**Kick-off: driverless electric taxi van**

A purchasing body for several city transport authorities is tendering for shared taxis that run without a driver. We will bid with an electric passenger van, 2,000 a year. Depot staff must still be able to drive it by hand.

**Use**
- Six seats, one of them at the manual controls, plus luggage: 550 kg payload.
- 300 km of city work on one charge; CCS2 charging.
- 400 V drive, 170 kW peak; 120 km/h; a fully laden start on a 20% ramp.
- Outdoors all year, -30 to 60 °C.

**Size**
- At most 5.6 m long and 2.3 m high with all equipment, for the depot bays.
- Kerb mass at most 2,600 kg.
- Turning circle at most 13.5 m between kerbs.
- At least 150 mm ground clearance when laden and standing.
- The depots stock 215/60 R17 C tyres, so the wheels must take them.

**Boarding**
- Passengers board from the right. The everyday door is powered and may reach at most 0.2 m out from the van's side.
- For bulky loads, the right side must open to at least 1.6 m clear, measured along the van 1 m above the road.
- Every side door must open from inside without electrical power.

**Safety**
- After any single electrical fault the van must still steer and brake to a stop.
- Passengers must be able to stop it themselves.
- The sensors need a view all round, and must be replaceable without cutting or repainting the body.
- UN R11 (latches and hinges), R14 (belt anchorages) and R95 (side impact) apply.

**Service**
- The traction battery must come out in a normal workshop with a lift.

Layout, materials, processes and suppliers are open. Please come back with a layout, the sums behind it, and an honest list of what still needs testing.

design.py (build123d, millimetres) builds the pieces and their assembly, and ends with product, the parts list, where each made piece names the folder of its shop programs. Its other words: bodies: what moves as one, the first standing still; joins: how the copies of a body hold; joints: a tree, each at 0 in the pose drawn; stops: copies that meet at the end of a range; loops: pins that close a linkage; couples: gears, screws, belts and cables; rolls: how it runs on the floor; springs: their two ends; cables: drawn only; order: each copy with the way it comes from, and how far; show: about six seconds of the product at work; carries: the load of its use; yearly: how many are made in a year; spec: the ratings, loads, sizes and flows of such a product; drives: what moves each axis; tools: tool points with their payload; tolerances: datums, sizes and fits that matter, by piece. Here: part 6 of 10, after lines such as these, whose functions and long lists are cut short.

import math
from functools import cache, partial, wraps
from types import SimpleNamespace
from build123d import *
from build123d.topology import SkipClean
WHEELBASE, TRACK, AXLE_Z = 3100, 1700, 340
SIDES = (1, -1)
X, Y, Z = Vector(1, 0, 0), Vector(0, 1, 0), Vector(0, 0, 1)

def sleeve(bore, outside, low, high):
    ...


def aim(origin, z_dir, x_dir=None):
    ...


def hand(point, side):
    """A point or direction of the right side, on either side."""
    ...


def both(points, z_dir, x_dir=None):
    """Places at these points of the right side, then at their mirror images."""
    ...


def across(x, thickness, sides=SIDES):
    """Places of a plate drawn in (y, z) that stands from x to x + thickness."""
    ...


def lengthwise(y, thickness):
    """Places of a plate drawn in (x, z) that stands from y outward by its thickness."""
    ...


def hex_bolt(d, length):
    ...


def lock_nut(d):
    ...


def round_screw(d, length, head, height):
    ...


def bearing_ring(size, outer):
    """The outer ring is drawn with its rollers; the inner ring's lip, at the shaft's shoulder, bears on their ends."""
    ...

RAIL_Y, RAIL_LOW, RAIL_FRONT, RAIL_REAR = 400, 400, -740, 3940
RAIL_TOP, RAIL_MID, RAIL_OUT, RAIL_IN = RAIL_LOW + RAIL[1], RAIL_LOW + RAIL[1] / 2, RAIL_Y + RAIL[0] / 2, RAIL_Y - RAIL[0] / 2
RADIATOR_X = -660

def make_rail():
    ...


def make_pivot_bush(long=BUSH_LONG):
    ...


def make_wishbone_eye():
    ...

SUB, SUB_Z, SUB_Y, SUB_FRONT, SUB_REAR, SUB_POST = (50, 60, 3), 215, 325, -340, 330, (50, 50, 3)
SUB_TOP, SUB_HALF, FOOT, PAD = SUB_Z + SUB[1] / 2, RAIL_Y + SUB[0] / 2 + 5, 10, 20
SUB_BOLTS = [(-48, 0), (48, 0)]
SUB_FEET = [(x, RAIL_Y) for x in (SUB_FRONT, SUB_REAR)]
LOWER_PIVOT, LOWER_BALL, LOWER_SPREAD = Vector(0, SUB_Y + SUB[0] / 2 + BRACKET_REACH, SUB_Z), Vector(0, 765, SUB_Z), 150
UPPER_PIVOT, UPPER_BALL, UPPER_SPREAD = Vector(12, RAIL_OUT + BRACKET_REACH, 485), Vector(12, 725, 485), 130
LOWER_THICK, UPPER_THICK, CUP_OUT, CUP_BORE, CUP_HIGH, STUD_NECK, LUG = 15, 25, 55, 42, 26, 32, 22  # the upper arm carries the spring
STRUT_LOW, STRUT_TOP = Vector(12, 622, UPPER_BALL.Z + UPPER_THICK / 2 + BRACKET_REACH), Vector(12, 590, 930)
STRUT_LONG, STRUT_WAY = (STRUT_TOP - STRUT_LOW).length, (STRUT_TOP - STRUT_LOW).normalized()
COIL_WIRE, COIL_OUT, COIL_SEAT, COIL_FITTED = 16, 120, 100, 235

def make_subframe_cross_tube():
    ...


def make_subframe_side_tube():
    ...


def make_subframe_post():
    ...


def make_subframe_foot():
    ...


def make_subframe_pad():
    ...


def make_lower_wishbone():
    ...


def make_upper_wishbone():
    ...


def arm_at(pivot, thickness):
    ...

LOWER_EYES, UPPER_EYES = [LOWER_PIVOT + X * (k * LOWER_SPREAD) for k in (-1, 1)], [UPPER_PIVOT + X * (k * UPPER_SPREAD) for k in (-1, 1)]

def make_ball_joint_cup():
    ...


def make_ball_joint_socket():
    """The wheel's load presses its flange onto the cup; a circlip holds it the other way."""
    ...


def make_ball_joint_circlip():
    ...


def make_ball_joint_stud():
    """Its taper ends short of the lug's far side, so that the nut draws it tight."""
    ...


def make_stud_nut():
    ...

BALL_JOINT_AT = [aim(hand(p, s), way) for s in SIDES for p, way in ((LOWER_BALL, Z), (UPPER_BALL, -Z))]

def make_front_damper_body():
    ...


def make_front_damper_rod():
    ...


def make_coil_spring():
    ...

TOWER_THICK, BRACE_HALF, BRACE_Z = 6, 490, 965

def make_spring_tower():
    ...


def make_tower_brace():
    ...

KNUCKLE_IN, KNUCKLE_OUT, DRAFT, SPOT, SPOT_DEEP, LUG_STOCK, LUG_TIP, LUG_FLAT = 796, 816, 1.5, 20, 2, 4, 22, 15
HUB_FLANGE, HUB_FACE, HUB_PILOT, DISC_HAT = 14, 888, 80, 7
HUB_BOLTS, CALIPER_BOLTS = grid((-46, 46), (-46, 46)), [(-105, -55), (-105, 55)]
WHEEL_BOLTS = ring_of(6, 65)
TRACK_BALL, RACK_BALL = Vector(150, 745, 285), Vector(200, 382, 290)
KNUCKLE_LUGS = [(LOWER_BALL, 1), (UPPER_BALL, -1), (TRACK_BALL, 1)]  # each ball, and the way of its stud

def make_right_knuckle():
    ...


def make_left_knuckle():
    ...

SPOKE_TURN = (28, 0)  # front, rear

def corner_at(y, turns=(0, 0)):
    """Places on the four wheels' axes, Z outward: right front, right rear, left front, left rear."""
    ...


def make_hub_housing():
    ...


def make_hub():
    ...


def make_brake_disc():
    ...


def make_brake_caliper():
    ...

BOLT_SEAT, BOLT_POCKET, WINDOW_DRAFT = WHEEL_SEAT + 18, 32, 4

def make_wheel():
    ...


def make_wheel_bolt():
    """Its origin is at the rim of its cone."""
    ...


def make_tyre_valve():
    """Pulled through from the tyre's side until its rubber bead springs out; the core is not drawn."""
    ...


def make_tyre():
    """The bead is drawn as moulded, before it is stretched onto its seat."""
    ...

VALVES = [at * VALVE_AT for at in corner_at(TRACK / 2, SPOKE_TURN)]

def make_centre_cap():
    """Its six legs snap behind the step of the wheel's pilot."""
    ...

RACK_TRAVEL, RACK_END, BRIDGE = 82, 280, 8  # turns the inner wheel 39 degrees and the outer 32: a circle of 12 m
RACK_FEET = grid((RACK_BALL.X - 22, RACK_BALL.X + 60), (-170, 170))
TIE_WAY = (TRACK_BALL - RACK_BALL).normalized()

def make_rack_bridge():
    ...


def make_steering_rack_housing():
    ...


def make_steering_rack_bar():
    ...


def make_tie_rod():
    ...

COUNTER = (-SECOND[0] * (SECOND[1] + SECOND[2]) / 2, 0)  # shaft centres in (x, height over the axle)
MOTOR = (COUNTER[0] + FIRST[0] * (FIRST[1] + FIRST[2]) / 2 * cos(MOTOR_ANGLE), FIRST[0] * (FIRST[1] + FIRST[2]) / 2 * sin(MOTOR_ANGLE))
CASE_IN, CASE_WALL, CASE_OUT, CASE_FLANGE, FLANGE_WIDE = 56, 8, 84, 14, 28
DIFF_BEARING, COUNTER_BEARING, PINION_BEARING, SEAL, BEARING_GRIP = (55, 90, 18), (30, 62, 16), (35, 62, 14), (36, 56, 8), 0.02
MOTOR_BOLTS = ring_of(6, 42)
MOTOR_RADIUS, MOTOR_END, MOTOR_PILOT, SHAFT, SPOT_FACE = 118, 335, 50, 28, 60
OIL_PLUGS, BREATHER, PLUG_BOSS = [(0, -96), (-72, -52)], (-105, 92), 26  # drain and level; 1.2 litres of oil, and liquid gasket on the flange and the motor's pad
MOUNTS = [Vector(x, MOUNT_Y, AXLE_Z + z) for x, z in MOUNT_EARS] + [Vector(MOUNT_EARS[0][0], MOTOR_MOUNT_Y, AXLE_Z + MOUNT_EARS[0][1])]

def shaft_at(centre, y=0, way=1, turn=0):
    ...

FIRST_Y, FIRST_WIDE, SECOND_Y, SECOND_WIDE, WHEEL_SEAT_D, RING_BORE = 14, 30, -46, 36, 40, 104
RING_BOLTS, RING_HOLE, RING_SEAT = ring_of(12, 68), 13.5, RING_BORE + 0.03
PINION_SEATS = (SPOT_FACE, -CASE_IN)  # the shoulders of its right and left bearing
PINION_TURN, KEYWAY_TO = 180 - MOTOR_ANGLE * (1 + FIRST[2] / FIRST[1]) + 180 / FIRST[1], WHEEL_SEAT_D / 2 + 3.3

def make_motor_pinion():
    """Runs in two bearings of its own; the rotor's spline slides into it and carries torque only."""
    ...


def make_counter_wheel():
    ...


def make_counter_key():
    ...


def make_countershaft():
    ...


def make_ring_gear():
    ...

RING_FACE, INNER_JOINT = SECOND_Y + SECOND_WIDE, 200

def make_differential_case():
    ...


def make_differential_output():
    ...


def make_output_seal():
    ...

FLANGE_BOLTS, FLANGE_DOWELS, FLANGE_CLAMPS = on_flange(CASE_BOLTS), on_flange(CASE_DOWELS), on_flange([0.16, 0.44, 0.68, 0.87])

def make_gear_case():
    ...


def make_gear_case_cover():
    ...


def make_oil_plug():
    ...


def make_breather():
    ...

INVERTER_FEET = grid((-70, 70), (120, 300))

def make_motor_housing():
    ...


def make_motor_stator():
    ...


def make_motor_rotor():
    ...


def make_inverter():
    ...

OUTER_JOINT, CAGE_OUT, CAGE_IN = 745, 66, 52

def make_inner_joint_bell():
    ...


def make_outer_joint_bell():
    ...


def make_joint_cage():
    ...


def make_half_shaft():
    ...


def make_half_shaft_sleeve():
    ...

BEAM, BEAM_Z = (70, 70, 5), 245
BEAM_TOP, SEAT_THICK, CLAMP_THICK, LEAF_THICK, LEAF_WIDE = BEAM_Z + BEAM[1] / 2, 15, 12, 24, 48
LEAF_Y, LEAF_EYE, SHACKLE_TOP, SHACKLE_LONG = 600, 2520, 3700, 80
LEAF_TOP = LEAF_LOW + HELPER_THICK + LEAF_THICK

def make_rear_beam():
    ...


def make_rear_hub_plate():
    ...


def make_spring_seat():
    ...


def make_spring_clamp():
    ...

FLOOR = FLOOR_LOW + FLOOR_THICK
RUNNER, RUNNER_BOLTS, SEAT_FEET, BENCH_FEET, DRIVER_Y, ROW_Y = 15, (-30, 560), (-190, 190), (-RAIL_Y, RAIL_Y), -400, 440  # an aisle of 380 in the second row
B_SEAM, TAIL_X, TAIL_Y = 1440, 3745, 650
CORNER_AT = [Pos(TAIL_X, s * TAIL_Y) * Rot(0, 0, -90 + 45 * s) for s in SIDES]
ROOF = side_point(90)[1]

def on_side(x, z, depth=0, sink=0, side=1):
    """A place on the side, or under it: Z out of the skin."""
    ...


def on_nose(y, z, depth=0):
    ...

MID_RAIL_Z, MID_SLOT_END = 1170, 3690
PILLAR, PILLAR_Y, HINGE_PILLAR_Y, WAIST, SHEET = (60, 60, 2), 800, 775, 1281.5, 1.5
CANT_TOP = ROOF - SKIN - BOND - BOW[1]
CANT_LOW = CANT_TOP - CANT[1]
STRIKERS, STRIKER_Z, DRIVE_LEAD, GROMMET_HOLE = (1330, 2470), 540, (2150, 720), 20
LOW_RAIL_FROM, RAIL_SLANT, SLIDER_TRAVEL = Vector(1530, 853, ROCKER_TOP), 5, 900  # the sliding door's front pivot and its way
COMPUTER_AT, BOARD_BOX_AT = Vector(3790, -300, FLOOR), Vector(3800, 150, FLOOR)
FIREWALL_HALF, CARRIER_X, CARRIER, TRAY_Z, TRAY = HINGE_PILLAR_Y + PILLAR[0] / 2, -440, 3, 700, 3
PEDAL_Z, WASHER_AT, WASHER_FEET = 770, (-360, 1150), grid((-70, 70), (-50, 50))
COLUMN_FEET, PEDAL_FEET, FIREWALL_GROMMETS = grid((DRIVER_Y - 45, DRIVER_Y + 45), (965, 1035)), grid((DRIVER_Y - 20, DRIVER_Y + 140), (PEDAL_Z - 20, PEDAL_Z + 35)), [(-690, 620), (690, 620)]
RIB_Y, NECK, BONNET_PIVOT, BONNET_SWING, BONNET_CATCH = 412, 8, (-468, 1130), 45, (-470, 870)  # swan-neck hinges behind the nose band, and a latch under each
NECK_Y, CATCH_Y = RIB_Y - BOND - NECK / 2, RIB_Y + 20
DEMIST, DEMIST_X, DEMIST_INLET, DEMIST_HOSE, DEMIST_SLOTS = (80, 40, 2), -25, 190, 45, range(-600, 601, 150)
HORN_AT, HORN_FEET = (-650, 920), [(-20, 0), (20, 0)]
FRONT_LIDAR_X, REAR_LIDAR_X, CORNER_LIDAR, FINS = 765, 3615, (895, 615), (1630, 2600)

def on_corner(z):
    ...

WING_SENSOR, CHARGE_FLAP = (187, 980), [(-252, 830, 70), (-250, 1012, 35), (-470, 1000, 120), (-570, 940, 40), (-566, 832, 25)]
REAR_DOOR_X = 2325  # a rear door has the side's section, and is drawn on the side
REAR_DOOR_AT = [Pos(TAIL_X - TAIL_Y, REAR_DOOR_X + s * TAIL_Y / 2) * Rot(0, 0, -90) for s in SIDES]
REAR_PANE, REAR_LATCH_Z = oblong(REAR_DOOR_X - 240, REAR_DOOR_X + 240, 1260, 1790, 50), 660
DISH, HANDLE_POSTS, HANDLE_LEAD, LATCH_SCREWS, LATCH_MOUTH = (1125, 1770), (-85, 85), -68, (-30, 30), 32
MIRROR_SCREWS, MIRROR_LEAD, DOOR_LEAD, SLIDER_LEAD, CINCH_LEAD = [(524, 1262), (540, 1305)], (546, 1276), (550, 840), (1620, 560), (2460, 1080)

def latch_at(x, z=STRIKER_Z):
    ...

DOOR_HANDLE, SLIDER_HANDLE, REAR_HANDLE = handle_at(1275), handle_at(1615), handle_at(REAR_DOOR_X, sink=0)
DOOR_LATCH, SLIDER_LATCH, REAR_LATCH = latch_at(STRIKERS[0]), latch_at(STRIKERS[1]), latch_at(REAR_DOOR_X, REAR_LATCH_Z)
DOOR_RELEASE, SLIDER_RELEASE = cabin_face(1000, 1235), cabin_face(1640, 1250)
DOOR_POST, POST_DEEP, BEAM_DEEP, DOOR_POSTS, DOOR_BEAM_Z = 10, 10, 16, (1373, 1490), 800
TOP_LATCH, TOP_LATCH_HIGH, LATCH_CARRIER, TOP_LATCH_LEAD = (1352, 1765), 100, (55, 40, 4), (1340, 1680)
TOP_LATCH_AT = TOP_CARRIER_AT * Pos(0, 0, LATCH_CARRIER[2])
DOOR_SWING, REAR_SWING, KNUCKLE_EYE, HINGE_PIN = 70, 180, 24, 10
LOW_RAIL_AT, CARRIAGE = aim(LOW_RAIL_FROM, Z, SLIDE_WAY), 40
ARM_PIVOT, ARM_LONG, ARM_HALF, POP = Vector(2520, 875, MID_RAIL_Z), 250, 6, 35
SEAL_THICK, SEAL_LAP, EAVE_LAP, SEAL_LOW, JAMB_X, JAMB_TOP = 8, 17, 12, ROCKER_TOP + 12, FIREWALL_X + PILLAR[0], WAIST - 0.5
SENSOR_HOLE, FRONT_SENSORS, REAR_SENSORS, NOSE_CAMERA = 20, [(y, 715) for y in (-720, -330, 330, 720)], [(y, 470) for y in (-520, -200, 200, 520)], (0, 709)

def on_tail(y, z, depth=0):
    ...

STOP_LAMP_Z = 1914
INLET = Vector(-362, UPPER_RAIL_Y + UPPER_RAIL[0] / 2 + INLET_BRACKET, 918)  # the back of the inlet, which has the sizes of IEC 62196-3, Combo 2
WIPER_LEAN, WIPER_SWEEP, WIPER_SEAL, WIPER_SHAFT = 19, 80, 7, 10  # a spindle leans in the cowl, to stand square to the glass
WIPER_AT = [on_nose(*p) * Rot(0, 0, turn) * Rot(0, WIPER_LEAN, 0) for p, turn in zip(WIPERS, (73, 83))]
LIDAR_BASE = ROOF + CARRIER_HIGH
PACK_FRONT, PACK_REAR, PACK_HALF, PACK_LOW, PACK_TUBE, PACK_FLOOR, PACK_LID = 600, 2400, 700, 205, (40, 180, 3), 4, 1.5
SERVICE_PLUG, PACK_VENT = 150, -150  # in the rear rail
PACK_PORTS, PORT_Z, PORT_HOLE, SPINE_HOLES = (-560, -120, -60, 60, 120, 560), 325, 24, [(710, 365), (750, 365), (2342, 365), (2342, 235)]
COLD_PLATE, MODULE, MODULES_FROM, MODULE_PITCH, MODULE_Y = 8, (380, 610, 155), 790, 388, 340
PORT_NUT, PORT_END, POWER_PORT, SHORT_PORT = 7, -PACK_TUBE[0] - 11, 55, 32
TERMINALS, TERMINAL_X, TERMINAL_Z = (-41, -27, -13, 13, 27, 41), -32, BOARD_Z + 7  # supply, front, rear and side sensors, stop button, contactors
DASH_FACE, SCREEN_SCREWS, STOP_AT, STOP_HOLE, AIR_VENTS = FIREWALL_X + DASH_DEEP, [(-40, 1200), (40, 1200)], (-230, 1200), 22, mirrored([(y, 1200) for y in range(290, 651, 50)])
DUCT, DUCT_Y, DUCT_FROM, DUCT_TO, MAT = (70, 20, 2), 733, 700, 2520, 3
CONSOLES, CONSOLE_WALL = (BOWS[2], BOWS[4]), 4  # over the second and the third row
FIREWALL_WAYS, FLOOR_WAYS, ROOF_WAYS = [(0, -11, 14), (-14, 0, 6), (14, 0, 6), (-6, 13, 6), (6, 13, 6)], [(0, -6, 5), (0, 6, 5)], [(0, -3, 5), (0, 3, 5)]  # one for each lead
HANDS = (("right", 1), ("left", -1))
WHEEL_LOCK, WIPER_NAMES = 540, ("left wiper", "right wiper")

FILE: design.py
BODY_DRIVES = [
    {"joint": "door slide", "by": ["Door drive rail-1", "Door carriage-1"], "rated": 250, "peak": 450, "speed": 200},  # it reverses when it meets 100 N, and its clutch frees the door without power
    {"joint": "door cinch", "by": ["Door cinch motor-1", "Door swing arm-1"], "rated": 40, "peak": 100, "speed": 35},  # likewise; the inside release also throws its clutch out
    *({"joint": name, "by": [f"Wiper motor-{k}", f"Wiper shaft-{k}"], "rated": 6, "peak": 25, "speed": 200} for k, name in enumerate(WIPER_NAMES, 1)),
    {"joint": "steering wheel", "by": ["Steering column-1", "Steering wheel-1"], "rated": 8, "peak": 20, "speed": 500}]

def driving(way, rack):
    lift = 0.02 * abs(rack)
    return {"roll": way, "differential": math.degrees(way / AXLE_Z), "steering": rack, "steering wheel": WHEEL_LOCK * rack / RACK_TRAVEL, "right suspension": lift, "left suspension": lift,
            **{name: WIPER_SWEEP * bool(rack) for name in WIPER_NAMES}}


def doors(share):
    return {"door cinch": POP, "door slide": share * SLIDER_TRAVEL, "left rear door": share * REAR_SWING, **{f"{word} door": share * DOOR_SWING for word, _ in HANDS}}


SHOW = [{"move": driving(900, 60), "seconds": 1.2}, {"move": driving(1800, 0), "seconds": 1.2}, {"move": {"door cinch": POP, "door slide": 0, "right rear door": REAR_SWING / 2}, "seconds": 0.6},
        {"move": {**doors(1), "right rear door": REAR_SWING}, "seconds": 1.6}, {"move": {**doors(0), "right rear door": REAR_SWING / 2}, "seconds": 1.4}, {"move": {"door cinch": 0, "door slide": 0, "right rear door": 0}, "seconds": 0.6}]


# ---------------------------------------------------------------- cables and hoses

ORANGE, BLACK, BLUE, STEEL = "orange rubber", "black rubber", "blue rubber", "zinc steel"
POLES = ("red plastic", "brown plastic")
ON_FLOOR, UNDER_FLOOR, UNDER_ROOF, GROMMET = FLOOR + 10.5, 415, CANT_LOW - 10, FIREWALL_GROMMETS[1]


def cable(d, finish, *way, side=1):
    """Straight runs between rounded corners, given for the right side; a word names the body that carries the corners after it."""
    body, corners = "body", []
    for item in way:
        if isinstance(item, str):
            body = item.format(s="right" if side > 0 else "left")
        else:
            corners.append((body, hand(item, side)))
    legs = [b - a for (_, a), (_, b) in zip(corners, corners[1:])]
    through = [(*corners[0], legs[0])]
    for k, (body, point) in enumerate(corners[1:-1], 1):
        reach = min(5 * d, legs[k - 1].length * (0.9 if k == 1 else 0.48), legs[k].length * (0.9 if k == len(legs) - 1 else 0.48))
        through += [(body, point - legs[k - 1].normalized() * reach, legs[k - 1]), (body, point + legs[k].normalized() * reach, legs[k])]
    through.append((*corners[-1], legs[-1]))
    return {"d": d, "finish": finish, "through": [[body, [round(c, 1) for c in point], [round(c, 3) for c in way.normalized()]] for body, point, way in through]}


def pair(d, finish, *way):
    return [cable(d, finish, *way, side=s) for s in SIDES]


def behind(at, *depths):
    return [(at * Pos(0, 0, -depth)).position for depth in depths]


def terminal(k):
    """From a terminal of the supply board out through its box's wall."""
    x, y, z = BOARD_BOX_AT + Vector(TERMINAL_X, TERMINALS[k - 1], TERMINAL_Z)
    return [(x, y, z - 3.5), (x - 14, y, z), (3710 - 22 * min(6 - k, k - 1), y, z)]


def socket(k, dy, dz=0):
    """Out of one of the computer's three sockets."""
    x, y, z = COMPUTER_AT + Vector(-78, 120 * (k - 2) + dy, 60 + dz)
    return [(x, y, z), (x - 60, y, z)]


def lane(k, start=3560):
    """Along the cabin's floor past the wheel house, and on under the tread strip; the outermost lane is the widest."""
    y = 757 - 9 * k - 4 * bool(k)
    return [(start, y - 72, ON_FLOOR), (2615, y - 72, ON_FLOOR), (2550, y, ON_FLOOR), (DUCT_FROM - 40, y, ON_FLOOR)]


def firewall_way(k):
    """Forward through one way of the firewall's grommet."""
    (y, z), (dy, dz, _) = GROMMET, FIREWALL_WAYS[k]
    return [(540, y + dy, z + dz), (413 + dy / 2, y + dy, z + dz)]


def forward(k, way, side=1, start=3560):
    return [hand(p, side) for p in (*lane(k, start), *firewall_way(way))]


def aloft(k, side=1):
    """Up the rear pillar, to a lane under the roof."""
    return [hand(p, side) for p in ((3650 - 9 * k, 745, ON_FLOOR + 40), (3650 - 9 * k, 745, WAIST), (3650 - 9 * k, 600 - 9 * k, UNDER_ROOF))]


def up_to(x, y, top=ROOF):
    return [(x, y, UNDER_ROOF), (x, y, top)]


def port(y, long, to):
    """From the end of a fitting in the pack's front rail, along its axis to this x."""
    return [(PACK_FRONT - (PORT_END if to > PACK_FRONT else long), y, PORT_Z), (to, y, PORT_Z)]


def module_end(k, end, side=1):
    return Vector(MODULES_FROM + k * MODULE_PITCH + (25, MODULE[0] - 25)[end], side * MODULE_Y, PACK_LOW + COLD_PLATE + MODULE[2] + 9.5)


def chain(d, places, depth):
    """From each sensor's back to the next."""
    return [cable(d, BLACK, *behind(a * Pos(0, 5), depth, depth + 22), *behind(b * Pos(0, -5), depth + 22, depth)) for a, b in zip(places, places[1:])]


def monitor(k, dx, side=1):
    """On a module's cell monitor."""
    return module_end(k, 0, side) + Vector(165 + dx, -side * 240, -8)


def earth(*way):
    return cable(8, "green rubber", *way)


TRACTION_CABLES = [
    *(c for k in range(3) for c in pair(8, ORANGE, module_end(k, 1), module_end(k + 1, 0))),
    cable(8, ORANGE, module_end(3, 1), (2341, 300, 378), (2341, 190, 345), (PACK_REAR + PORT_END, SERVICE_PLUG + 7, PORT_Z)),
    cable(8, ORANGE, (PACK_REAR + PORT_END, SERVICE_PLUG - 7, PORT_Z), (2341, 110, 345), (2342, 70, 365), (2342, -100, 365), (2342, -300, 378), module_end(3, 1, -1)),
    cable(8, ORANGE, module_end(0, 0), (725, 330, 376), (725, 330, 330)),
    cable(8, ORANGE, module_end(0, 0, -1), (750, -340, 378), (750, -200, 365), (750, 240, 365), (740, 240, 330)),
    cable(16, ORANGE, (735, 170, 275), (735, 125, 300), *port(120, POWER_PORT, 715)[::-1]), cable(16, ORANGE, *port(120, POWER_PORT, 400), (400, 120, 594), (-60, 5, 594), (-178, 5, 594), (-178, 62, 594)),
    cable(16, ORANGE, (765, 170, 250), (765, 60, 260), *port(60, POWER_PORT, 735)[::-1]), cable(16, ORANGE, *port(60, POWER_PORT, 400), (400, 60, 594), (-60, -40, 594), (-222, -40, 594), (-222, 62, 594)),
    *(cable(16, ORANGE, (-55, y, 763), (15, y, 763), (15, y, 660), (-60, y + 20, 660), (x, 130, 680), (x, 130, 634)) for x, y in ((-178, 9), (-222, -9))),
    *(cable(16, ORANGE, INLET + Z * dz, (INLET.X, 715, INLET.Z + dz), (-200, 340, 900 + dz), (-20, 200, 765 + dz), (-5, 100, 763 + dz), (-55, 100, 763 + dz)) for dz in (-9, 9)),
    cable(14, ORANGE, INLET - X * 18, (-380, 700, 918), (-340, 300, 890), (-340, 215, 780), (-340, 160, 780)),
    cable(9, ORANGE, (-55, -100, 763), (-26, -100, 763), (-30, -115, 900), (45, -260, 900), (45, -260, 863)),
    cable(9, ORANGE, (-200, 160, 780), (-200, 215, 780), (-170, 250, 1040), (231, 250, 1040)),
    cable(9, ORANGE, (-280, 160, 750), (-280, 390, 750), (-280, 390, 660), (-200, 350, 660), (100, 350, 660), (130, 325, 660), (170, 325, 660)),
    earth((220, 350, 590), (220, 400, 590), (220, 400, RAIL_TOP)),
    earth((-200, 300, 307), (-200, 300, 270), (-250, 400, 290), (-250, 400, RAIL_LOW)),
    earth((PACK_FRONT, 440, 340), (540, 440, 340), (540, 420, RAIL_LOW)), earth((-140, -160, 740), (-140, -200, 740), (-140, -200, 703)), earth((5, -200, 728), (-25, -200, 728), (-25, -200, 703)),
    earth((RACK_BALL.X, -200, 314), (RACK_BALL.X, -200, 380), (RACK_BALL.X, -300, 440), (RACK_BALL.X, -RAIL_IN, 440)),
    *(c for k in range(3) for c in pair(3, BLACK, monitor(k, 10), monitor(k + 1, -10))),
    cable(3, BLACK, (745, -300, 263), (745, -295, 300), (770, -290, 375), (800, -100, 374), monitor(0, -10, -1)),
    cable(3, BLACK, (705, -250, 263), (705, -200, 360), (705, 110, 360), (745, 110, 378), (800, 100, 374), monitor(0, -10)),
    cable(5, BLACK, (714, -270, 263), (714, -230, 368), (714, 190, 368), (714, 190, 295)),
    cable(5, BLACK, *port(-120, SHORT_PORT, 690), (720, -140, 230), (720, -210, 230)), cable(5, BLACK, *port(-60, SHORT_PORT, 680), (690, -120, 240), (690, -210, 230))]

BAY_CABLES = [
    cable(12, BLACK, (-88, 60, 818), (-88, 60, 925), (140, 60, 925), (200, 185, 935), (200, 185, 895)),
    cable(12, BLACK, (-88, -60, 818), (-88, -60, 925), (200, -75, 928), (200, -75, 895)),
    cable(10, BLACK, (380, 185, 895), (380, 185, 922), (380, 270, 922), (380, 270, 703)),
    cable(10, BLACK, (380, -75, 895), (380, -75, 922), (380, 0, 922), (380, 0, 703)),
    cable(10, BLACK, (170, 65, 750), (110, 65, 750), (110, 90, 550), (175, 90, 420), (265, 90, 425), (265, 90, 390)),
    cable(10, BLACK, (170, -65, 750), (110, -65, 750), (110, -65, 550), (150, 45, 500), (190, 45, 425), (265, 40, 425), (265, 40, 390)),
    cable(10, BLACK, (260, -217, 850), (260, -560, 850), (280, -560, 955)),
    cable(10, BLACK, (260, 43, 850), (260, 0, 850), (260, 0, 910), (280, -100, 910), (280, -100, 955)),
    *pair(7, BLACK, (200, 217, 850), (200, 330, 850), (130, 325, 900), (70, 325, 1020), (-80, 325, 1060), (-380, 645, 1135), (CARRIER_X, 645, 1135)),
    cable(5, BLACK, (215, 43, 865), (215, 10, 865), (150, 0, 1000), (-350, 0, 1135), *behind(on_nose(0, 1135), 60, 6)),
    cable(8, BLACK, (230, -217, 810), (230, -340, 810), (-470, -340, 810), (-520, -200, 700), (-520, 0, 560), (RADIATOR_X + 85, 0, 560)),
    *(cable(2.4, colour, (215, 217, z), (215, 300, z), (150, 290, z), (120, 231, z)) for colour, z in zip(POLES, (777, 783))),  # pump, 10 A on 1.5 mm2
    *(cable(2.8, colour, (x, 130, 878), (x, 130, 900), (x + 30, 170, 910), (x + 30, 170, 935)) for colour, x in zip(POLES, (295, 305))),  # blower, 21 A on 2.5 mm2
    cable(6, BLACK, (190, -190, 878), (190, -190, 1000), (-60, -490, 1060), *behind(WIPER_AT[0], 190, 135)),
    cable(6, BLACK, (185, 90, 878), (185, 85, 1000), (-120, 70, 1070), *behind(WIPER_AT[1], 190, 135)),
    cable(5, BLACK, (290, 217, 750), (290, 390, 750), (290, 390, 660), (290, 350, 660)),  # thermal module, 10 A
    cable(4, BLACK, (225, -160, 878), (225, -160, 920), (225, -330, 950), (300, -330, 1000), (300, -330, 1085)),  # washer pump
    cable(4, BLACK, (245, -217, 830), (245, -348, 830), (-455, -348, 830), (-455, -400, 795), (-455, -560, 795), (-465, -560, 920), (-465, HORN_AT[0] + 45, HORN_AT[1])),
    *pair(4, BLACK, (250, 217, 820), (250, 358, 820), (-470, 358, 820), (-470, 390, 805), (-470, CATCH_Y, 805), (-470, CATCH_Y, BONNET_CATCH[1] - 40)),  # bonnet latches
    cable(4, BLACK, (170, 110, 860), (140, 60, 860), (-60, 20, 880), (-500, 20, 870), (-700, 20, 880), (-770, 10, 800), *behind(on_nose(*NOSE_CAMERA) * Pos(6, 0), 70, 32)),
    cable(4, BLACK, (240, 217, 830), (240, 348, 830), (-400, 348, 850), (-700, 348, 850), *behind(on_nose(*FRONT_SENSORS[2]), 70, 22)),
    *chain(4, [on_nose(*p) for p in FRONT_SENSORS], 22), *(c for ends in (REAR_SENSORS[:2], REAR_SENSORS[2:]) for c in chain(4, [on_tail(*p) for p in ends], 22))]

CABIN_CABLES = [
    cable(14, BLACK, *socket(1, -12), (3620, -600, 600), *forward(0, 0, -1), (370, -690, 770), (330, -330, 770), (330, -217, 770)),
    cable(14, BLACK, COMPUTER_AT + Vector(-40, 210, 140), (3750, 0, 700), (3600, 300, 720), (3580, 685, 660), *forward(0, 0, 1, 3510), (370, 690, 770), (330, 330, 770), (330, 217, 770)),
    cable(8, BLACK, *terminal(1), (3710, 20, 600), (3790, -20, 620), COMPUTER_AT + Vector(0, 210, 60)),
    cable(6, BLACK, (CONSOLES[1] + 20, 130, CANT_TOP - 15), (CONSOLES[1] + 20, 200, UNDER_ROOF), *aloft(6)[::-1], *forward(1, 4), (385, 680, 880), (415, 20, 900), (405, 3, 1200), (480, 3, 1200), (490, -40, 1215), (490, STOP_AT[0], 1200), (DASH_FACE - 45, *STOP_AT)),
    cable(5, BLACK, *terminal(5), (3670, 600, 590), *aloft(4), (CONSOLES[1] + 100, 0, UNDER_ROOF), (CONSOLES[1] + 45, 0, CANT_TOP - 15)),
    cable(5, BLACK, (CONSOLES[1] - 45, 0, CANT_TOP - 15), (CONSOLES[0] + 45, 0, CANT_TOP - 15)),
    cable(5, BLACK, *terminal(6), (3690, 260, 605), (3600, 200, 605), (3600, 66, 605), (3600, 66, UNDER_FLOOR), (530, -120, UNDER_FLOOR), *port(-120, SHORT_PORT, 530)[::-1]),
    cable(6, BLACK, *terminal(4), (3650, 590, 590), *forward(2, 3), (355, 690, 980), (200, 800, 980), *behind(on_side(*WING_SENSOR) * Pos(0, 3), 50, 0)),
    cable(5, BLACK, *behind(on_side(*WING_SENSOR) * Pos(0, -3), 0, 70), (50, 700, 1190), (50, -700, 1190), *(hand(p, -1) for p in behind(on_side(*WING_SENSOR) * Pos(0, -3), 70, 0))),
    cable(6, BLACK, *socket(1, 12), (3600, -590, 600), *forward(1, 3, -1), (355, -690, 980), (200, -800, 980), *(hand(p, -1) for p in behind(on_side(*WING_SENSOR) * Pos(0, 3), 50, 0))),
    cable(6, BLACK, *socket(2, -15), (3580, -580, 600), *forward(2, 1, -1), (414, -620, 620), (414, -400, 620), (300, -350, 660), (-120, -150, 640), (-120, 200, 640), (-120, 200, 600), (-142, 200, 600)),
    cable(6, BLACK, *socket(2, 0), (3565, -570, 600), *forward(3, 4, -1, 3540), (400, -690, 900), (420, -420, 900), (420, -235, 930), (420, -235, 1200), (405, -3.5, 1200), (480, -3.5, 1200), (540, 0, 1200), (DASH_FACE, 0, 1200)),
    cable(6, BLACK, *socket(2, 15), (3545, -560, 600), *(hand(p, -1) for p in lane(4, 3520)), (530, -560, 640), (530, -540, 1000), (480, -520, 1000), (480, DRIVER_Y - 62, 1000)),
    cable(5, BLACK, (480, DRIVER_Y + 62, 1000), (480, -290, 1000), (525, -280, 960), (525, -280, 865), (480, -280, 850), (480, -280, PEDAL_Z + 50)),
    cable(5, BLACK, (-255, 200, 560), (-330, 200, 560), (-350, 250, 660), (-500, 250, 660), (-600, 372, 660), (-720, 372, 660), (-814, 80, 560), (-814, 80, RAIL_MID), (-814, 55, RAIL_MID)),
    cable(4, BLACK, (-814, -55, RAIL_MID), (-814, -80, RAIL_MID), (-800, -60, 600), *behind(on_nose(*NOSE_CAMERA) * Pos(-6, 0), 70, 32)),
    cable(5, BLACK, (305, 60, 375), (345, 30, 375), (345, 20, 640), (60, 40, 680), (60, 30, 1040), (300, -130, 1060), (318.5, -130, 1060)),
    cable(5, BLACK, (200, -43, 730), (200, -20, 730), (100, -20, 730), (100, -20, 670), (420, -60, 650), *port(-60, SHORT_PORT, 420)[::-1]),
    cable(5, BLACK, (380, -210, 1050), (380, -510, 1050)),
    cable(5, BLACK, *socket(3, 15), (3600, -66, 620), (3600, -66, 380), (4014, 0, 380), (4014, 0, RAIL_MID - 42)),
    *(cable(5, BLACK, *socket(3, 5 * s - 5, -12), (3625, -150 + 4 * s, 600), (3600, 54 * s, 600), (3600, 54 * s, 370), (4014, 200 * s, 370), (4014, 200 * s, 430), *behind(on_tail(*REAR_SENSORS[(3 + s) // 2]), 38, 22)) for s in SIDES)]

ROOF_CABLES = [
    cable(5, BLACK, *terminal(2), (3680, 123, 660), *aloft(0), (1000, 600, UNDER_ROOF), *up_to(CORNER_LIDAR[0], CORNER_LIDAR[1] + 3)),
    cable(5, BLACK, *up_to(CORNER_LIDAR[0], CORNER_LIDAR[1] - 3)[::-1], *up_to(FRONT_LIDAR_X, 3, LIDAR_BASE)),
    cable(5, BLACK, *up_to(FRONT_LIDAR_X, -3, LIDAR_BASE)[::-1], *up_to(CORNER_LIDAR[0], 3 - CORNER_LIDAR[1])),
    cable(5, BLACK, *terminal(3), (3655, 137, 680), *aloft(2), *up_to(REAR_LIDAR_X, 3)),
    cable(5, BLUE, *socket(1, 0, 14), *aloft(0, -1), (1000, -600, UNDER_ROOF), *up_to(CORNER_LIDAR[0], -3 - CORNER_LIDAR[1])),
    cable(3, BLUE, *socket(3, 5, 14), (3620, -220, 790), *aloft(6, -1), (900, -546, UNDER_ROOF), (560, 0, UNDER_ROOF - 15), *behind(on_nose(0, 1810), 80, 45)),
    cable(4, BLACK, *socket(3, 15, 14), (3620, -220, 805), *aloft(7, -1), (3640, -60, UNDER_ROOF), (3760, 0, UNDER_ROOF), *behind(on_tail(0, STOP_LAMP_Z), 25, 0)),
    cable(5, BLUE, *socket(2, -8, 14), (3640, -340, 720), *aloft(2, -1), *up_to(REAR_LIDAR_X, -3)),
    *(cable(3, BLUE, *socket(3, -15 + 10 * k, 14), (3620, -220, 760 + 10 * k), *aloft(4 + k, -1), (x + 100, -550 + 9 * k, UNDER_ROOF), *up_to(x, 0, ROOF - 12)) for k, x in enumerate(FINS)),
    *(cable(5, BLACK, COMPUTER_AT + Vector(85, 100 * s, 120), (3905, 100 * s - 300, 690), (3890, 600 * s, 830), *behind(at * on_corner(MID_RAIL_Z), 70, 0)) for s, at in zip(SIDES, CORNER_AT))]

def past_beam(x, way=-1):
    """Between a door's skin and its beam, downward or upward."""
    return [on_side(x, DOOR_BEAM_Z - way * dz, 8).position for dz in (45, -45)]


def to_latch(handle, depth, latch, along):
    """From a handle down the inside of its door: a touch switch's lead, or a release's Bowden cable."""
    start, end = handle.position, (latch * Pos(along, -22, 18)).position
    x = lambda share: start.X + (end.X - start.X) * share
    return [*behind(handle, -0.5, depth), on_side(x(0.1), 1000, 18 - along / 2).position, *past_beam(x(0.6))[:1 + (end.Z < REAR_LATCH_Z - 50)], (latch * Pos(along, -70, 18)).position, end]


def to_top_latch(dx):
    """Up the right door's box from the lower latch, whose lever works both."""
    x, z = TOP_LATCH_LEAD
    inside = [on_side(x + dx, height, 36).position for height in (1000, 1250, 1450, z - 50)]
    return [(DOOR_LATCH * Pos(10 + 2 * dx, -y, 18)).position for y in (22, 70)] + past_beam(x + 2 * dx, 1) + inside + behind(latch_at(x + dx, z), -16, 22) + [(TOP_LATCH_AT * Pos(-42, dx, 14)).position]


LOOP_WIDE, DOOR_LOOP_LOW, REAR_LOOP_LOW = 45, 720, 800


def slack_loop(x, y, low, clip, bottom, side=1):
    """Up a pillar, over a clip, and down into the loop that a door takes up as it opens."""
    return [hand(p, side) for p in ((x, y, low), (x, y, clip), (x + LOOP_WIDE, y, clip), (x + LOOP_WIDE, y, bottom))]


DOOR_CABLES = [
    *pair(6, BLACK, (360, 217, 730), (385, 620, 730), *firewall_way(2)[::-1], *slack_loop(JAMB_X + 12, HINGE_PILLAR_Y, 690, 940, DOOR_LOOP_LOW), "{s} door", *((DOOR_LEAD[0], 860, z) for z in (DOOR_LOOP_LOW, DOOR_LEAD[1])), *behind(on_side(*DOOR_LEAD), 22), *behind(on_side(*MIRROR_LEAD), 25, 0)),
    *pair(5, BLACK, "{s} door", *behind(on_side(*MIRROR_LEAD) * Pos(3, 0), 0, 18), *behind(on_side(600, 950), 25), *past_beam(680), *behind(on_side(1100, STRIKER_Z), 32), (DOOR_LATCH * Pos(-42, 0, 18)).position),
    *(cable(5, BLACK, COMPUTER_AT + Vector(85, 30 * s, 150), (3895, 30 * s - 300, 730), *slack_loop(3935, TAIL_Y - 8, 760, 1140, REAR_LOOP_LOW, s), f"{word} rear door",
            *(hand((REAR_DOOR_AT[0] * p).position, s) for p in (on_side(REAR_DOOR_X, REAR_LOOP_LOW, 90), on_side(REAR_DOOR_X, 1000, 90), on_side(REAR_DOOR_X, 980, 25), REAR_LATCH * Pos(0, -60, 20), REAR_LATCH * Pos(0, -22, 20)))) for word, s in HANDS),
    cable(6, BLACK, (342, 217, 730), (335, 600, 730), *firewall_way(1)[::-1], (DUCT_FROM - 40, DRIVE_LEAD[1], ON_FLOOR), (DRIVE_LEAD[0] - 150, DRIVE_LEAD[1], ON_FLOOR), (*DRIVE_LEAD, ON_FLOOR + 3), (*DRIVE_LEAD, STRIKER_Z - 10),
          (DRIVE_LEAD[0], 790, STRIKER_Z), (DRIVE_LEAD[0], 872, STRIKER_Z), (2170, 865, 320), (LOW_RAIL_AT * Pos(730, -50, 35)).position),
    cable(6, BLACK, (LOW_RAIL_AT * Pos(730, -40, 45)).position, (2100, 872, 350), (1980, 865, 350), "sliding door", (1620, 880, 400), *behind(on_side(*SLIDER_LEAD), 100, 25), *behind(on_side(2300, STRIKER_Z), 28), (SLIDER_LATCH * Pos(-42, 0, 18)).position),
    *(cable(5, finish, "sliding door", *((SLIDER_LATCH * Pos(5 + dx, -y, 18)).position for y in (22, 70)), *past_beam(CINCH_LEAD[0] + dx, 1), *behind(on_side(CINCH_LEAD[0] + dx, 1000), 28), *behind(latch_at(*CINCH_LEAD) * Pos(dx, 0), -25, 35), ARM_PIVOT + Vector(dx - 60, 0, -32))
      for finish, dx in ((BLACK, -3), (STEEL, 3))),  # the cinch motor's lead, and the cable that throws its clutch out
    cable(5, STEEL, "right door", *to_top_latch(-1.7)), cable(3, BLACK, "right door", *to_top_latch(2.6)),
    *pair(3, BLACK, "{s} door", *to_latch(DOOR_HANDLE * Pos(HANDLE_LEAD, 0), 14, DOOR_LATCH, -12)), cable(3, BLACK, "sliding door", *to_latch(SLIDER_HANDLE * Pos(HANDLE_LEAD, 0), 14, SLIDER_LATCH, -12)),
    *pair(3, BLACK, "{s} rear door", *((REAR_DOOR_AT[0] * Pos(p)).position for p in to_latch(REAR_HANDLE * Pos(HANDLE_LEAD, 0), 22, REAR_LATCH, -12))),
    *pair(5, STEEL, "{s} door", *to_latch(DOOR_RELEASE, 24, DOOR_LATCH, -28)), cable(5, STEEL, "sliding door", *to_latch(SLIDER_RELEASE, 24, SLIDER_LATCH, -28))]

# Coolant of the drive: pump, radiator, the thermal module's valve, motor, inverter, charger, pump. Of the battery: thermal module, left and right cold plate, thermal module.
# Refrigerant: compressor, condenser, the cabin air unit and the thermal module's chiller side by side, compressor.
HOSES = [
    *pair(20, BLACK, (MODULES_FROM, 560, PACK_LOW + 11), (745, 560, PACK_LOW + 16), *port(560, SHORT_PORT, 705)[::-1]),
    cable(20, BLACK, *port(560, SHORT_PORT, 500), (500, 200, PORT_Z), (380, 200, PORT_Z), (395, 200, 600), (330, 200, 600)),
    cable(20, BLACK, *port(-560, SHORT_PORT, 500), (500, -400, 270), (500, 250, 270), (385, 250, 280), (395, 250, 650), (330, 250, 650)),
    cable(20, BLACK, (RADIATOR_X + 25, -320, 340), (-540, -320, 340), (-470, -300, 600), (75, -300, 600), (75, -150, 630), (75, 200, 630), (170, 200, 630)),
    cable(20, BLACK, (170, 290, 600), (90, 290, 600), (-20, 290, 470), (-90, 290, 470)),
    cable(8, "aluminium", (228.5, 290, 980), (190, 290, 980), (180, 390, 900), (190, 390, 640), (190, 350, 640)),
    cable(16, BLACK, (170, 250, 665), (45, 250, 665), (45, -45, 665), (45, -35, 783), (45, -95, 783)),
    cable(DEMIST_HOSE - 1, BLACK, (240, DEMIST_INLET, 1060), (DEMIST_X, DEMIST_INLET, 1060), (DEMIST_X, DEMIST_INLET, WAIST - DEMIST[1])),
    *(cable(6, BLACK, (268.5, y, 1110), (120, y, 1110), *behind(at * Pos(18, 0), 200, 135)) for y, at in zip((-400, -320), WIPER_AT)),  # washer
    cable(14, BLACK, (2338, 160, PACK_LOW + 8), (2347, 130, PACK_LOW + 8), (2342, 60, 235), (2342, -60, 235), (2347, -130, PACK_LOW + 8), (2338, -160, PACK_LOW + 8)),
    cable(20, BLACK, (RADIATOR_X + 25, 320, 790), (-60, 340, 790), (95, 340, 750), (95, 240, 750)),
    cable(20, BLACK, (95, 160, 770), (95, 110, 775), (60, 55, 800), (-80, 50, 800)),
    cable(20, BLACK, (-400, 100, 740), (-480, 100, 760), (-500, 120, 600), (-258, 120, 600)),
    cable(20, BLACK, (-258, 290, 600), (-400, 290, 600), (-400, 150, 480), (-308, 150, 470)),
    cable(12, "aluminium", (45, -305, 783), (45, -348, 783), (-60, -300, 760), (RADIATOR_X + 25, -300, 760)),
    cable(8, "aluminium", (RADIATOR_X + 25, -260, 810), (-480, -260, 810), (-300, -230, 900), (-60, 100, 1130), (231, 100, 1130)),
    cable(16, BLACK, (231, 130, 1000), (100, 130, 1000), (90, -130, 960), (70, -130, 837))]


def brake_lines(d, finish, shift):
    """Each brake unit serves one front caliper and the opposite rear one, by pipes that end in hoses; the second set carries the wheel-speed and parking-brake cores."""
    arm = ["{s} upper arm", (-118 - shift, 510, 520), (-75 - shift, 575, 503), (-62 - shift, 640, 503)]  # clipped on, from near its pivot; a loop beside the steering axis takes up the lock
    knuckle = ["{s} knuckle", (-75 - shift, 665, 440), (-30 - shift, 700, 405), (-50 - shift, 755, 415), (-154 - shift, 735, 370), (-154 - shift, KNUCKLE_OUT - 34, AXLE_Z)]
    front = [(380, 515 + shift, 830), (-130 - shift, 515 + shift, 830), (-130 - shift, 420, 815), (-130 - shift, 420, 540), *arm, *knuckle]  # over the liner, and in through its window
    rear = [(420 - shift, 480 + shift, 545), (420 - shift, 300 - shift, 545), (420 - shift, 300 - shift, UNDER_FLOOR), (2600, 300 - shift, UNDER_FLOOR), (2720, 300 - shift, 260), "rear axle", (2900, 200 - shift, 258),
            (3058, 260 - shift, 262 - shift), (3058, 690, 262 - shift), (2946 + shift, 725, 320), (2946 + shift, KNUCKLE_OUT - 34, AXLE_Z)]  # a bow from beside the leaves' front eyes, then clipped along the beam
    return [cable(d, finish, (380, 600 + shift, 940), (380, 600 + shift, 850), *front, side=-1), cable(d, finish, (400 - shift, -160, 940), (400 - shift, -160, 905 - shift), (428 - shift, 100, 893 - shift), (425 - shift, 515, 880), *front),
            cable(d, finish, (372 - shift, 190, 940), (372 - shift, 190, 905), (400 - shift, 480 + shift, 880), *rear, side=-1), cable(d, finish, (428 - shift, -540, 940), (428 - shift, -540, 915), (430 - shift, 480, 915), *rear)]


if __name__ == "__main__":
    assembly = Compound(children=[
        *[at * make_rail() for at in both([(RAIL_FRONT, RAIL_Y, RAIL_MID)], Z, X)],  # Rail
        *[at * make_subframe_cross_tube() for at in [aim((x, -SUB_HALF, SUB_Z), Z, Y) for x in (SUB_FRONT, SUB_REAR)]],  # Subframe cross tube
        *[at * make_subframe_side_tube() for at in both([(SUB_FRONT + SUB[0] / 2, SUB_Y, SUB_Z)], Z, X)],  # Subframe side tube
        *[at * make_subframe_post() for at in both([(x, y, SUB_TOP) for x, y in SUB_FEET], X, Z)],  # Subframe post
        *[at * make_subframe_foot() for at in both([(x, y, RAIL_LOW - PAD - FOOT) for x, y in SUB_FEET], Z, X)],  # Subframe foot
        *[at * make_subframe_pad() for at in both([(x, y, RAIL_LOW - PAD) for x, y in SUB_FEET], Z, X)],  # Subframe pad
        *[at * hex_bolt(14, 28) for at in both([(x + dx, y, RAIL_LOW - PAD - FOOT) for x, y in SUB_FEET for dx, _ in SUB_BOLTS], -Z)],  # Subframe bolt, thread lock
        *[at * make_lower_wishbone() for at in arm_at(LOWER_PIVOT, LOWER_THICK)],  # Lower wishbone
        *[at * make_upper_wishbone() for at in arm_at(UPPER_PIVOT, UPPER_THICK)],  # Upper wishbone
        *[at * make_wishbone_eye() for at in both(LOWER_EYES + UPPER_EYES, X)],  # Wishbone eye
        *[at * make_pivot_bush() for at in both(LOWER_EYES + UPPER_EYES, X)],  # Wishbone bush
        *[at * make_ball_joint_cup() for at in both([LOWER_BALL, UPPER_BALL], Z)],  # Ball joint cup
        *[at * make_ball_joint_socket() for at in BALL_JOINT_AT],  # Ball joint socket
        *[at * make_ball_joint_stud() for at in BALL_JOINT_AT],  # Ball joint stud
        *[at * make_ball_joint_circlip() for at in BALL_JOINT_AT],  # Ball joint circlip
        *[at * make_front_damper_body() for at in both([STRUT_LOW], STRUT_WAY, X)],  # Front damper body
        *[at * make_front_damper_rod() for at in both([STRUT_LOW], STRUT_WAY, X)],  # Front damper rod
        *[at * make_coil_spring() for at in both([STRUT_LOW + STRUT_WAY * COIL_SEAT], STRUT_WAY, X)],  # Coil spring
        *[at * make_spring_tower() for at in [at for s in SIDES for x in (-25 - TOWER_THICK, 25) for at in across(STRUT_TOP.X + x, TOWER_THICK, [s])]],  # Spring tower
        *[at * make_tower_brace() for at in [aim((STRUT_TOP.X, -BRACE_HALF, BRACE_Z), Z, Y)]],  # Tower brace
        Location() * make_right_knuckle(),  # Right knuckle-1
        Location() * make_left_knuckle(),  # Left knuckle-1
        *[at * make_stud_nut() for at in [aim(hand(p + Z * (way * (STUD_NECK + LUG)), s), Z * way) for s in SIDES for p, way in KNUCKLE_LUGS]],  # Ball joint nut
        *[at * make_hub_housing() for at in corner_at(KNUCKLE_OUT)],  # Hub housing
        *[at * make_hub() for at in corner_at(KNUCKLE_OUT, SPOKE_TURN)],  # Hub
        *[at * round_screw(12, 35, 18, 12) for at in [at * Pos(x, y) * Rot(180, 0, 0) for at in corner_at(KNUCKLE_IN) for x, y in HUB_BOLTS]],  # Hub bolt, thread lock
        *[at * make_brake_disc() for at in corner_at(HUB_FACE, SPOKE_TURN)],  # Brake disc
        *[at * make_brake_caliper() for at in corner_at(KNUCKLE_OUT)[::2]],  # Front caliper
        *[at * make_brake_caliper() for at in corner_at(KNUCKLE_OUT)[1::2]],  # Rear caliper
        *[at * round_screw(12, 35, 18, 12) for at in [at * Pos(x, y) * Rot(180, 0, 0) for at in corner_at(KNUCKLE_IN) for x, y in CALIPER_BOLTS]],  # Caliper bolt, thread lock
        *[at * make_wheel() for at in corner_at(TRACK / 2, SPOKE_TURN)],  # Wheel
        *[at * make_wheel_bolt() for at in [at * Pos(x, y) for at in corner_at(TRACK / 2 + BOLT_SEAT, SPOKE_TURN) for x, y in WHEEL_BOLTS]],  # Wheel bolt
        *[at * make_tyre() for at in corner_at(TRACK / 2)],  # Tyre
        *[at * make_tyre_valve() for at in VALVES],  # Tyre valve
        *[at * make_centre_cap() for at in corner_at(TRACK / 2)],  # Centre cap
        *[at * make_rack_bridge() for at in [Pos(0, 0, SUB_TOP)]],  # Rack bridge
        Location() * make_steering_rack_housing(),  # Steering rack housing-1
        *[at * make_steering_rack_bar() for at in [Pos(RACK_BALL.X, 0, RACK_BALL.Z)]],  # Steering rack bar
        *[at * make_tie_rod() for at in both([RACK_BALL], Z, Vector(TIE_WAY.X, TIE_WAY.Y, 0))],  # Tie rod
        *[at * make_ball_joint_stud() for at in both([TRACK_BALL], Z)],  # Tie rod stud

        *[at * hex_bolt(12, 25) for at in [aim((x, y, SUB_TOP), -Z) for x, y in RACK_FEET]],  # Rack bolt, thread lock
        *[at * make_motor_pinion() for at in [shaft_at(MOTOR, turn=PINION_TURN)]],  # Motor pinion
        *[at * bearing_ring(PINION_BEARING, False) for at in [shaft_at(MOTOR, y, s) for y, s in zip(PINION_SEATS, SIDES)]],  # Pinion bearing inner ring
        *[at * bearing_ring(PINION_BEARING, True) for at in [shaft_at(MOTOR, y, s) for y, s in zip(PINION_SEATS, SIDES)]],  # Pinion bearing outer ring
        *[at * make_counter_wheel() for at in [shaft_at(COUNTER, FIRST_Y)]],  # Counter wheel
        *[at * make_counter_key() for at in [shaft_at(COUNTER)]],  # Counter key
        *[at * make_countershaft() for at in [shaft_at(COUNTER)]],  # Countershaft
        *[at * make_ring_gear() for at in [shaft_at((0, 0), SECOND_Y)]],  # Ring gear
        *[at * hex_bolt(12, 50) for at in [shaft_at((0, 0), SECOND_Y) * Pos(x, y) * Rot(180, 0, 0) for x, y in RING_BOLTS]],  # Ring gear bolt, thread lock
        *[at * make_differential_case() for at in [shaft_at((0, 0))]],  # Differential case
        *[at * make_differential_output() for at in [shaft_at((0, 0), way=s) for s in SIDES]],  # Differential output
        *[at * bearing_ring(DIFF_BEARING, False) for at in [shaft_at((0, 0), s * CASE_IN, s) for s in SIDES]],  # Differential bearing inner ring
        *[at * bearing_ring(DIFF_BEARING, True) for at in [shaft_at((0, 0), s * CASE_IN, s) for s in SIDES]],  # Differential bearing outer ring
        *[at * bearing_ring(COUNTER_BEARING, False) for at in [shaft_at(COUNTER, s * CASE_IN, s) for s in SIDES]],  # Countershaft bearing inner ring
        *[at * bearing_ring(COUNTER_BEARING, True) for at in [shaft_at(COUNTER, s * CASE_IN, s) for s in SIDES]],  # Countershaft bearing outer ring
        *[at * make_output_seal() for at in [shaft_at((0, 0), s * CASE_OUT, s) for s in SIDES]],  # Output seal
        *[at * make_gear_case() for at in [shaft_at((0, 0))]],  # Gear case
        *[at * make_gear_case_cover() for at in [shaft_at((0, 0), way=-1)]],  # Gear case cover
        *[at * round_screw(8, 30, 13, 8) for at in [shaft_at(p, -CASE_FLANGE, -1) for p in FLANGE_BOLTS]],  # Case bolt, thread lock
        *[at * sleeve(0, 8, 0, 20) for at in [shaft_at(p, -10) for p in FLANGE_DOWELS]],  # Case dowel
        *[at * make_oil_plug() for at in [shaft_at(p, -CASE_OUT, -1) for p in OIL_PLUGS]],  # Oil plug
        *[at * make_breather() for at in [shaft_at(BREATHER, -CASE_OUT, -1)]],  # Breather
        *[at * round_screw(10, 40, 16, 10) for at in [shaft_at(MOTOR, SPOT_FACE) * Pos(x, y) * Rot(180, 0, 0) for x, y in MOTOR_BOLTS]],  # Motor bolt, thread lock
        *[at * make_motor_housing() for at in [shaft_at(MOTOR)]],  # Motor housing
        *[at * make_motor_stator() for at in [shaft_at(MOTOR)]],  # Motor stator
        *[at * make_motor_rotor() for at in [shaft_at(MOTOR, turn=PINION_TURN)]],  # Motor rotor
        *[at * make_inverter() for at in [shaft_at(MOTOR)]],  # Inverter
        *[at * round_screw(8, 20, 13, 8) for at in [shaft_at(MOTOR) * aim((x, -MOTOR_RADIUS - 14, z), -Y) for x, z in INVERTER_FEET]],  # Inverter bolt, thread lock
        *[at * make_pivot_bush() for at in [aim(p, Y) for p in MOUNTS]],  # Drive mount bush
        *[at * make_inner_joint_bell() for at in both([(0, INNER_JOINT, AXLE_Z)], -Y, X)],  # Inner joint bell
        *[at * make_joint_cage() for at in both([(0, INNER_JOINT, AXLE_Z), (0, OUTER_JOINT, AXLE_Z)], Y, X)],  # Joint cage
        *[at * make_half_shaft() for at in both([(0, INNER_JOINT, AXLE_Z)], Y, X)],  # Half-shaft
        *[at * make_half_shaft_sleeve() for at in both([(0, OUTER_JOINT, AXLE_Z)], -Y, X)],  # Half-shaft sleeve
        *[at * make_outer_joint_bell() for at in both([(0, OUTER_JOINT, AXLE_Z)], Y, X)],  # Outer joint bell
        *[at * sleeve(21, 44, 0, 8) for at in both([(0, HUB_FACE - 6, AXLE_Z)], Y)],  # Axle washer
        *[at * lock_nut(20) for at in both([(0, HUB_FACE + 2, AXLE_Z)], Y)],  # Axle nut
        *[at * make_rear_beam() for at in [aim((WHEELBASE, -KNUCKLE_IN, BEAM_Z), Z, Y)]],  # Rear beam
        *[at * make_rear_hub_plate() for at in [Pos(WHEELBASE, 0, AXLE_Z) * at for at in lengthwise(KNUCKLE_IN, KNUCKLE_OUT - KNUCKLE_IN)]],  # Rear hub plate
        *[at * make_spring_seat() for at in both([(WHEELBASE, LEAF_Y, BEAM_TOP)], Z, X)],  # Spring seat
        *[at * make_spring_clamp() for at in both([(WHEELBASE, LEAF_Y, LEAF_TOP)], Z, X)],  # Spring clamp
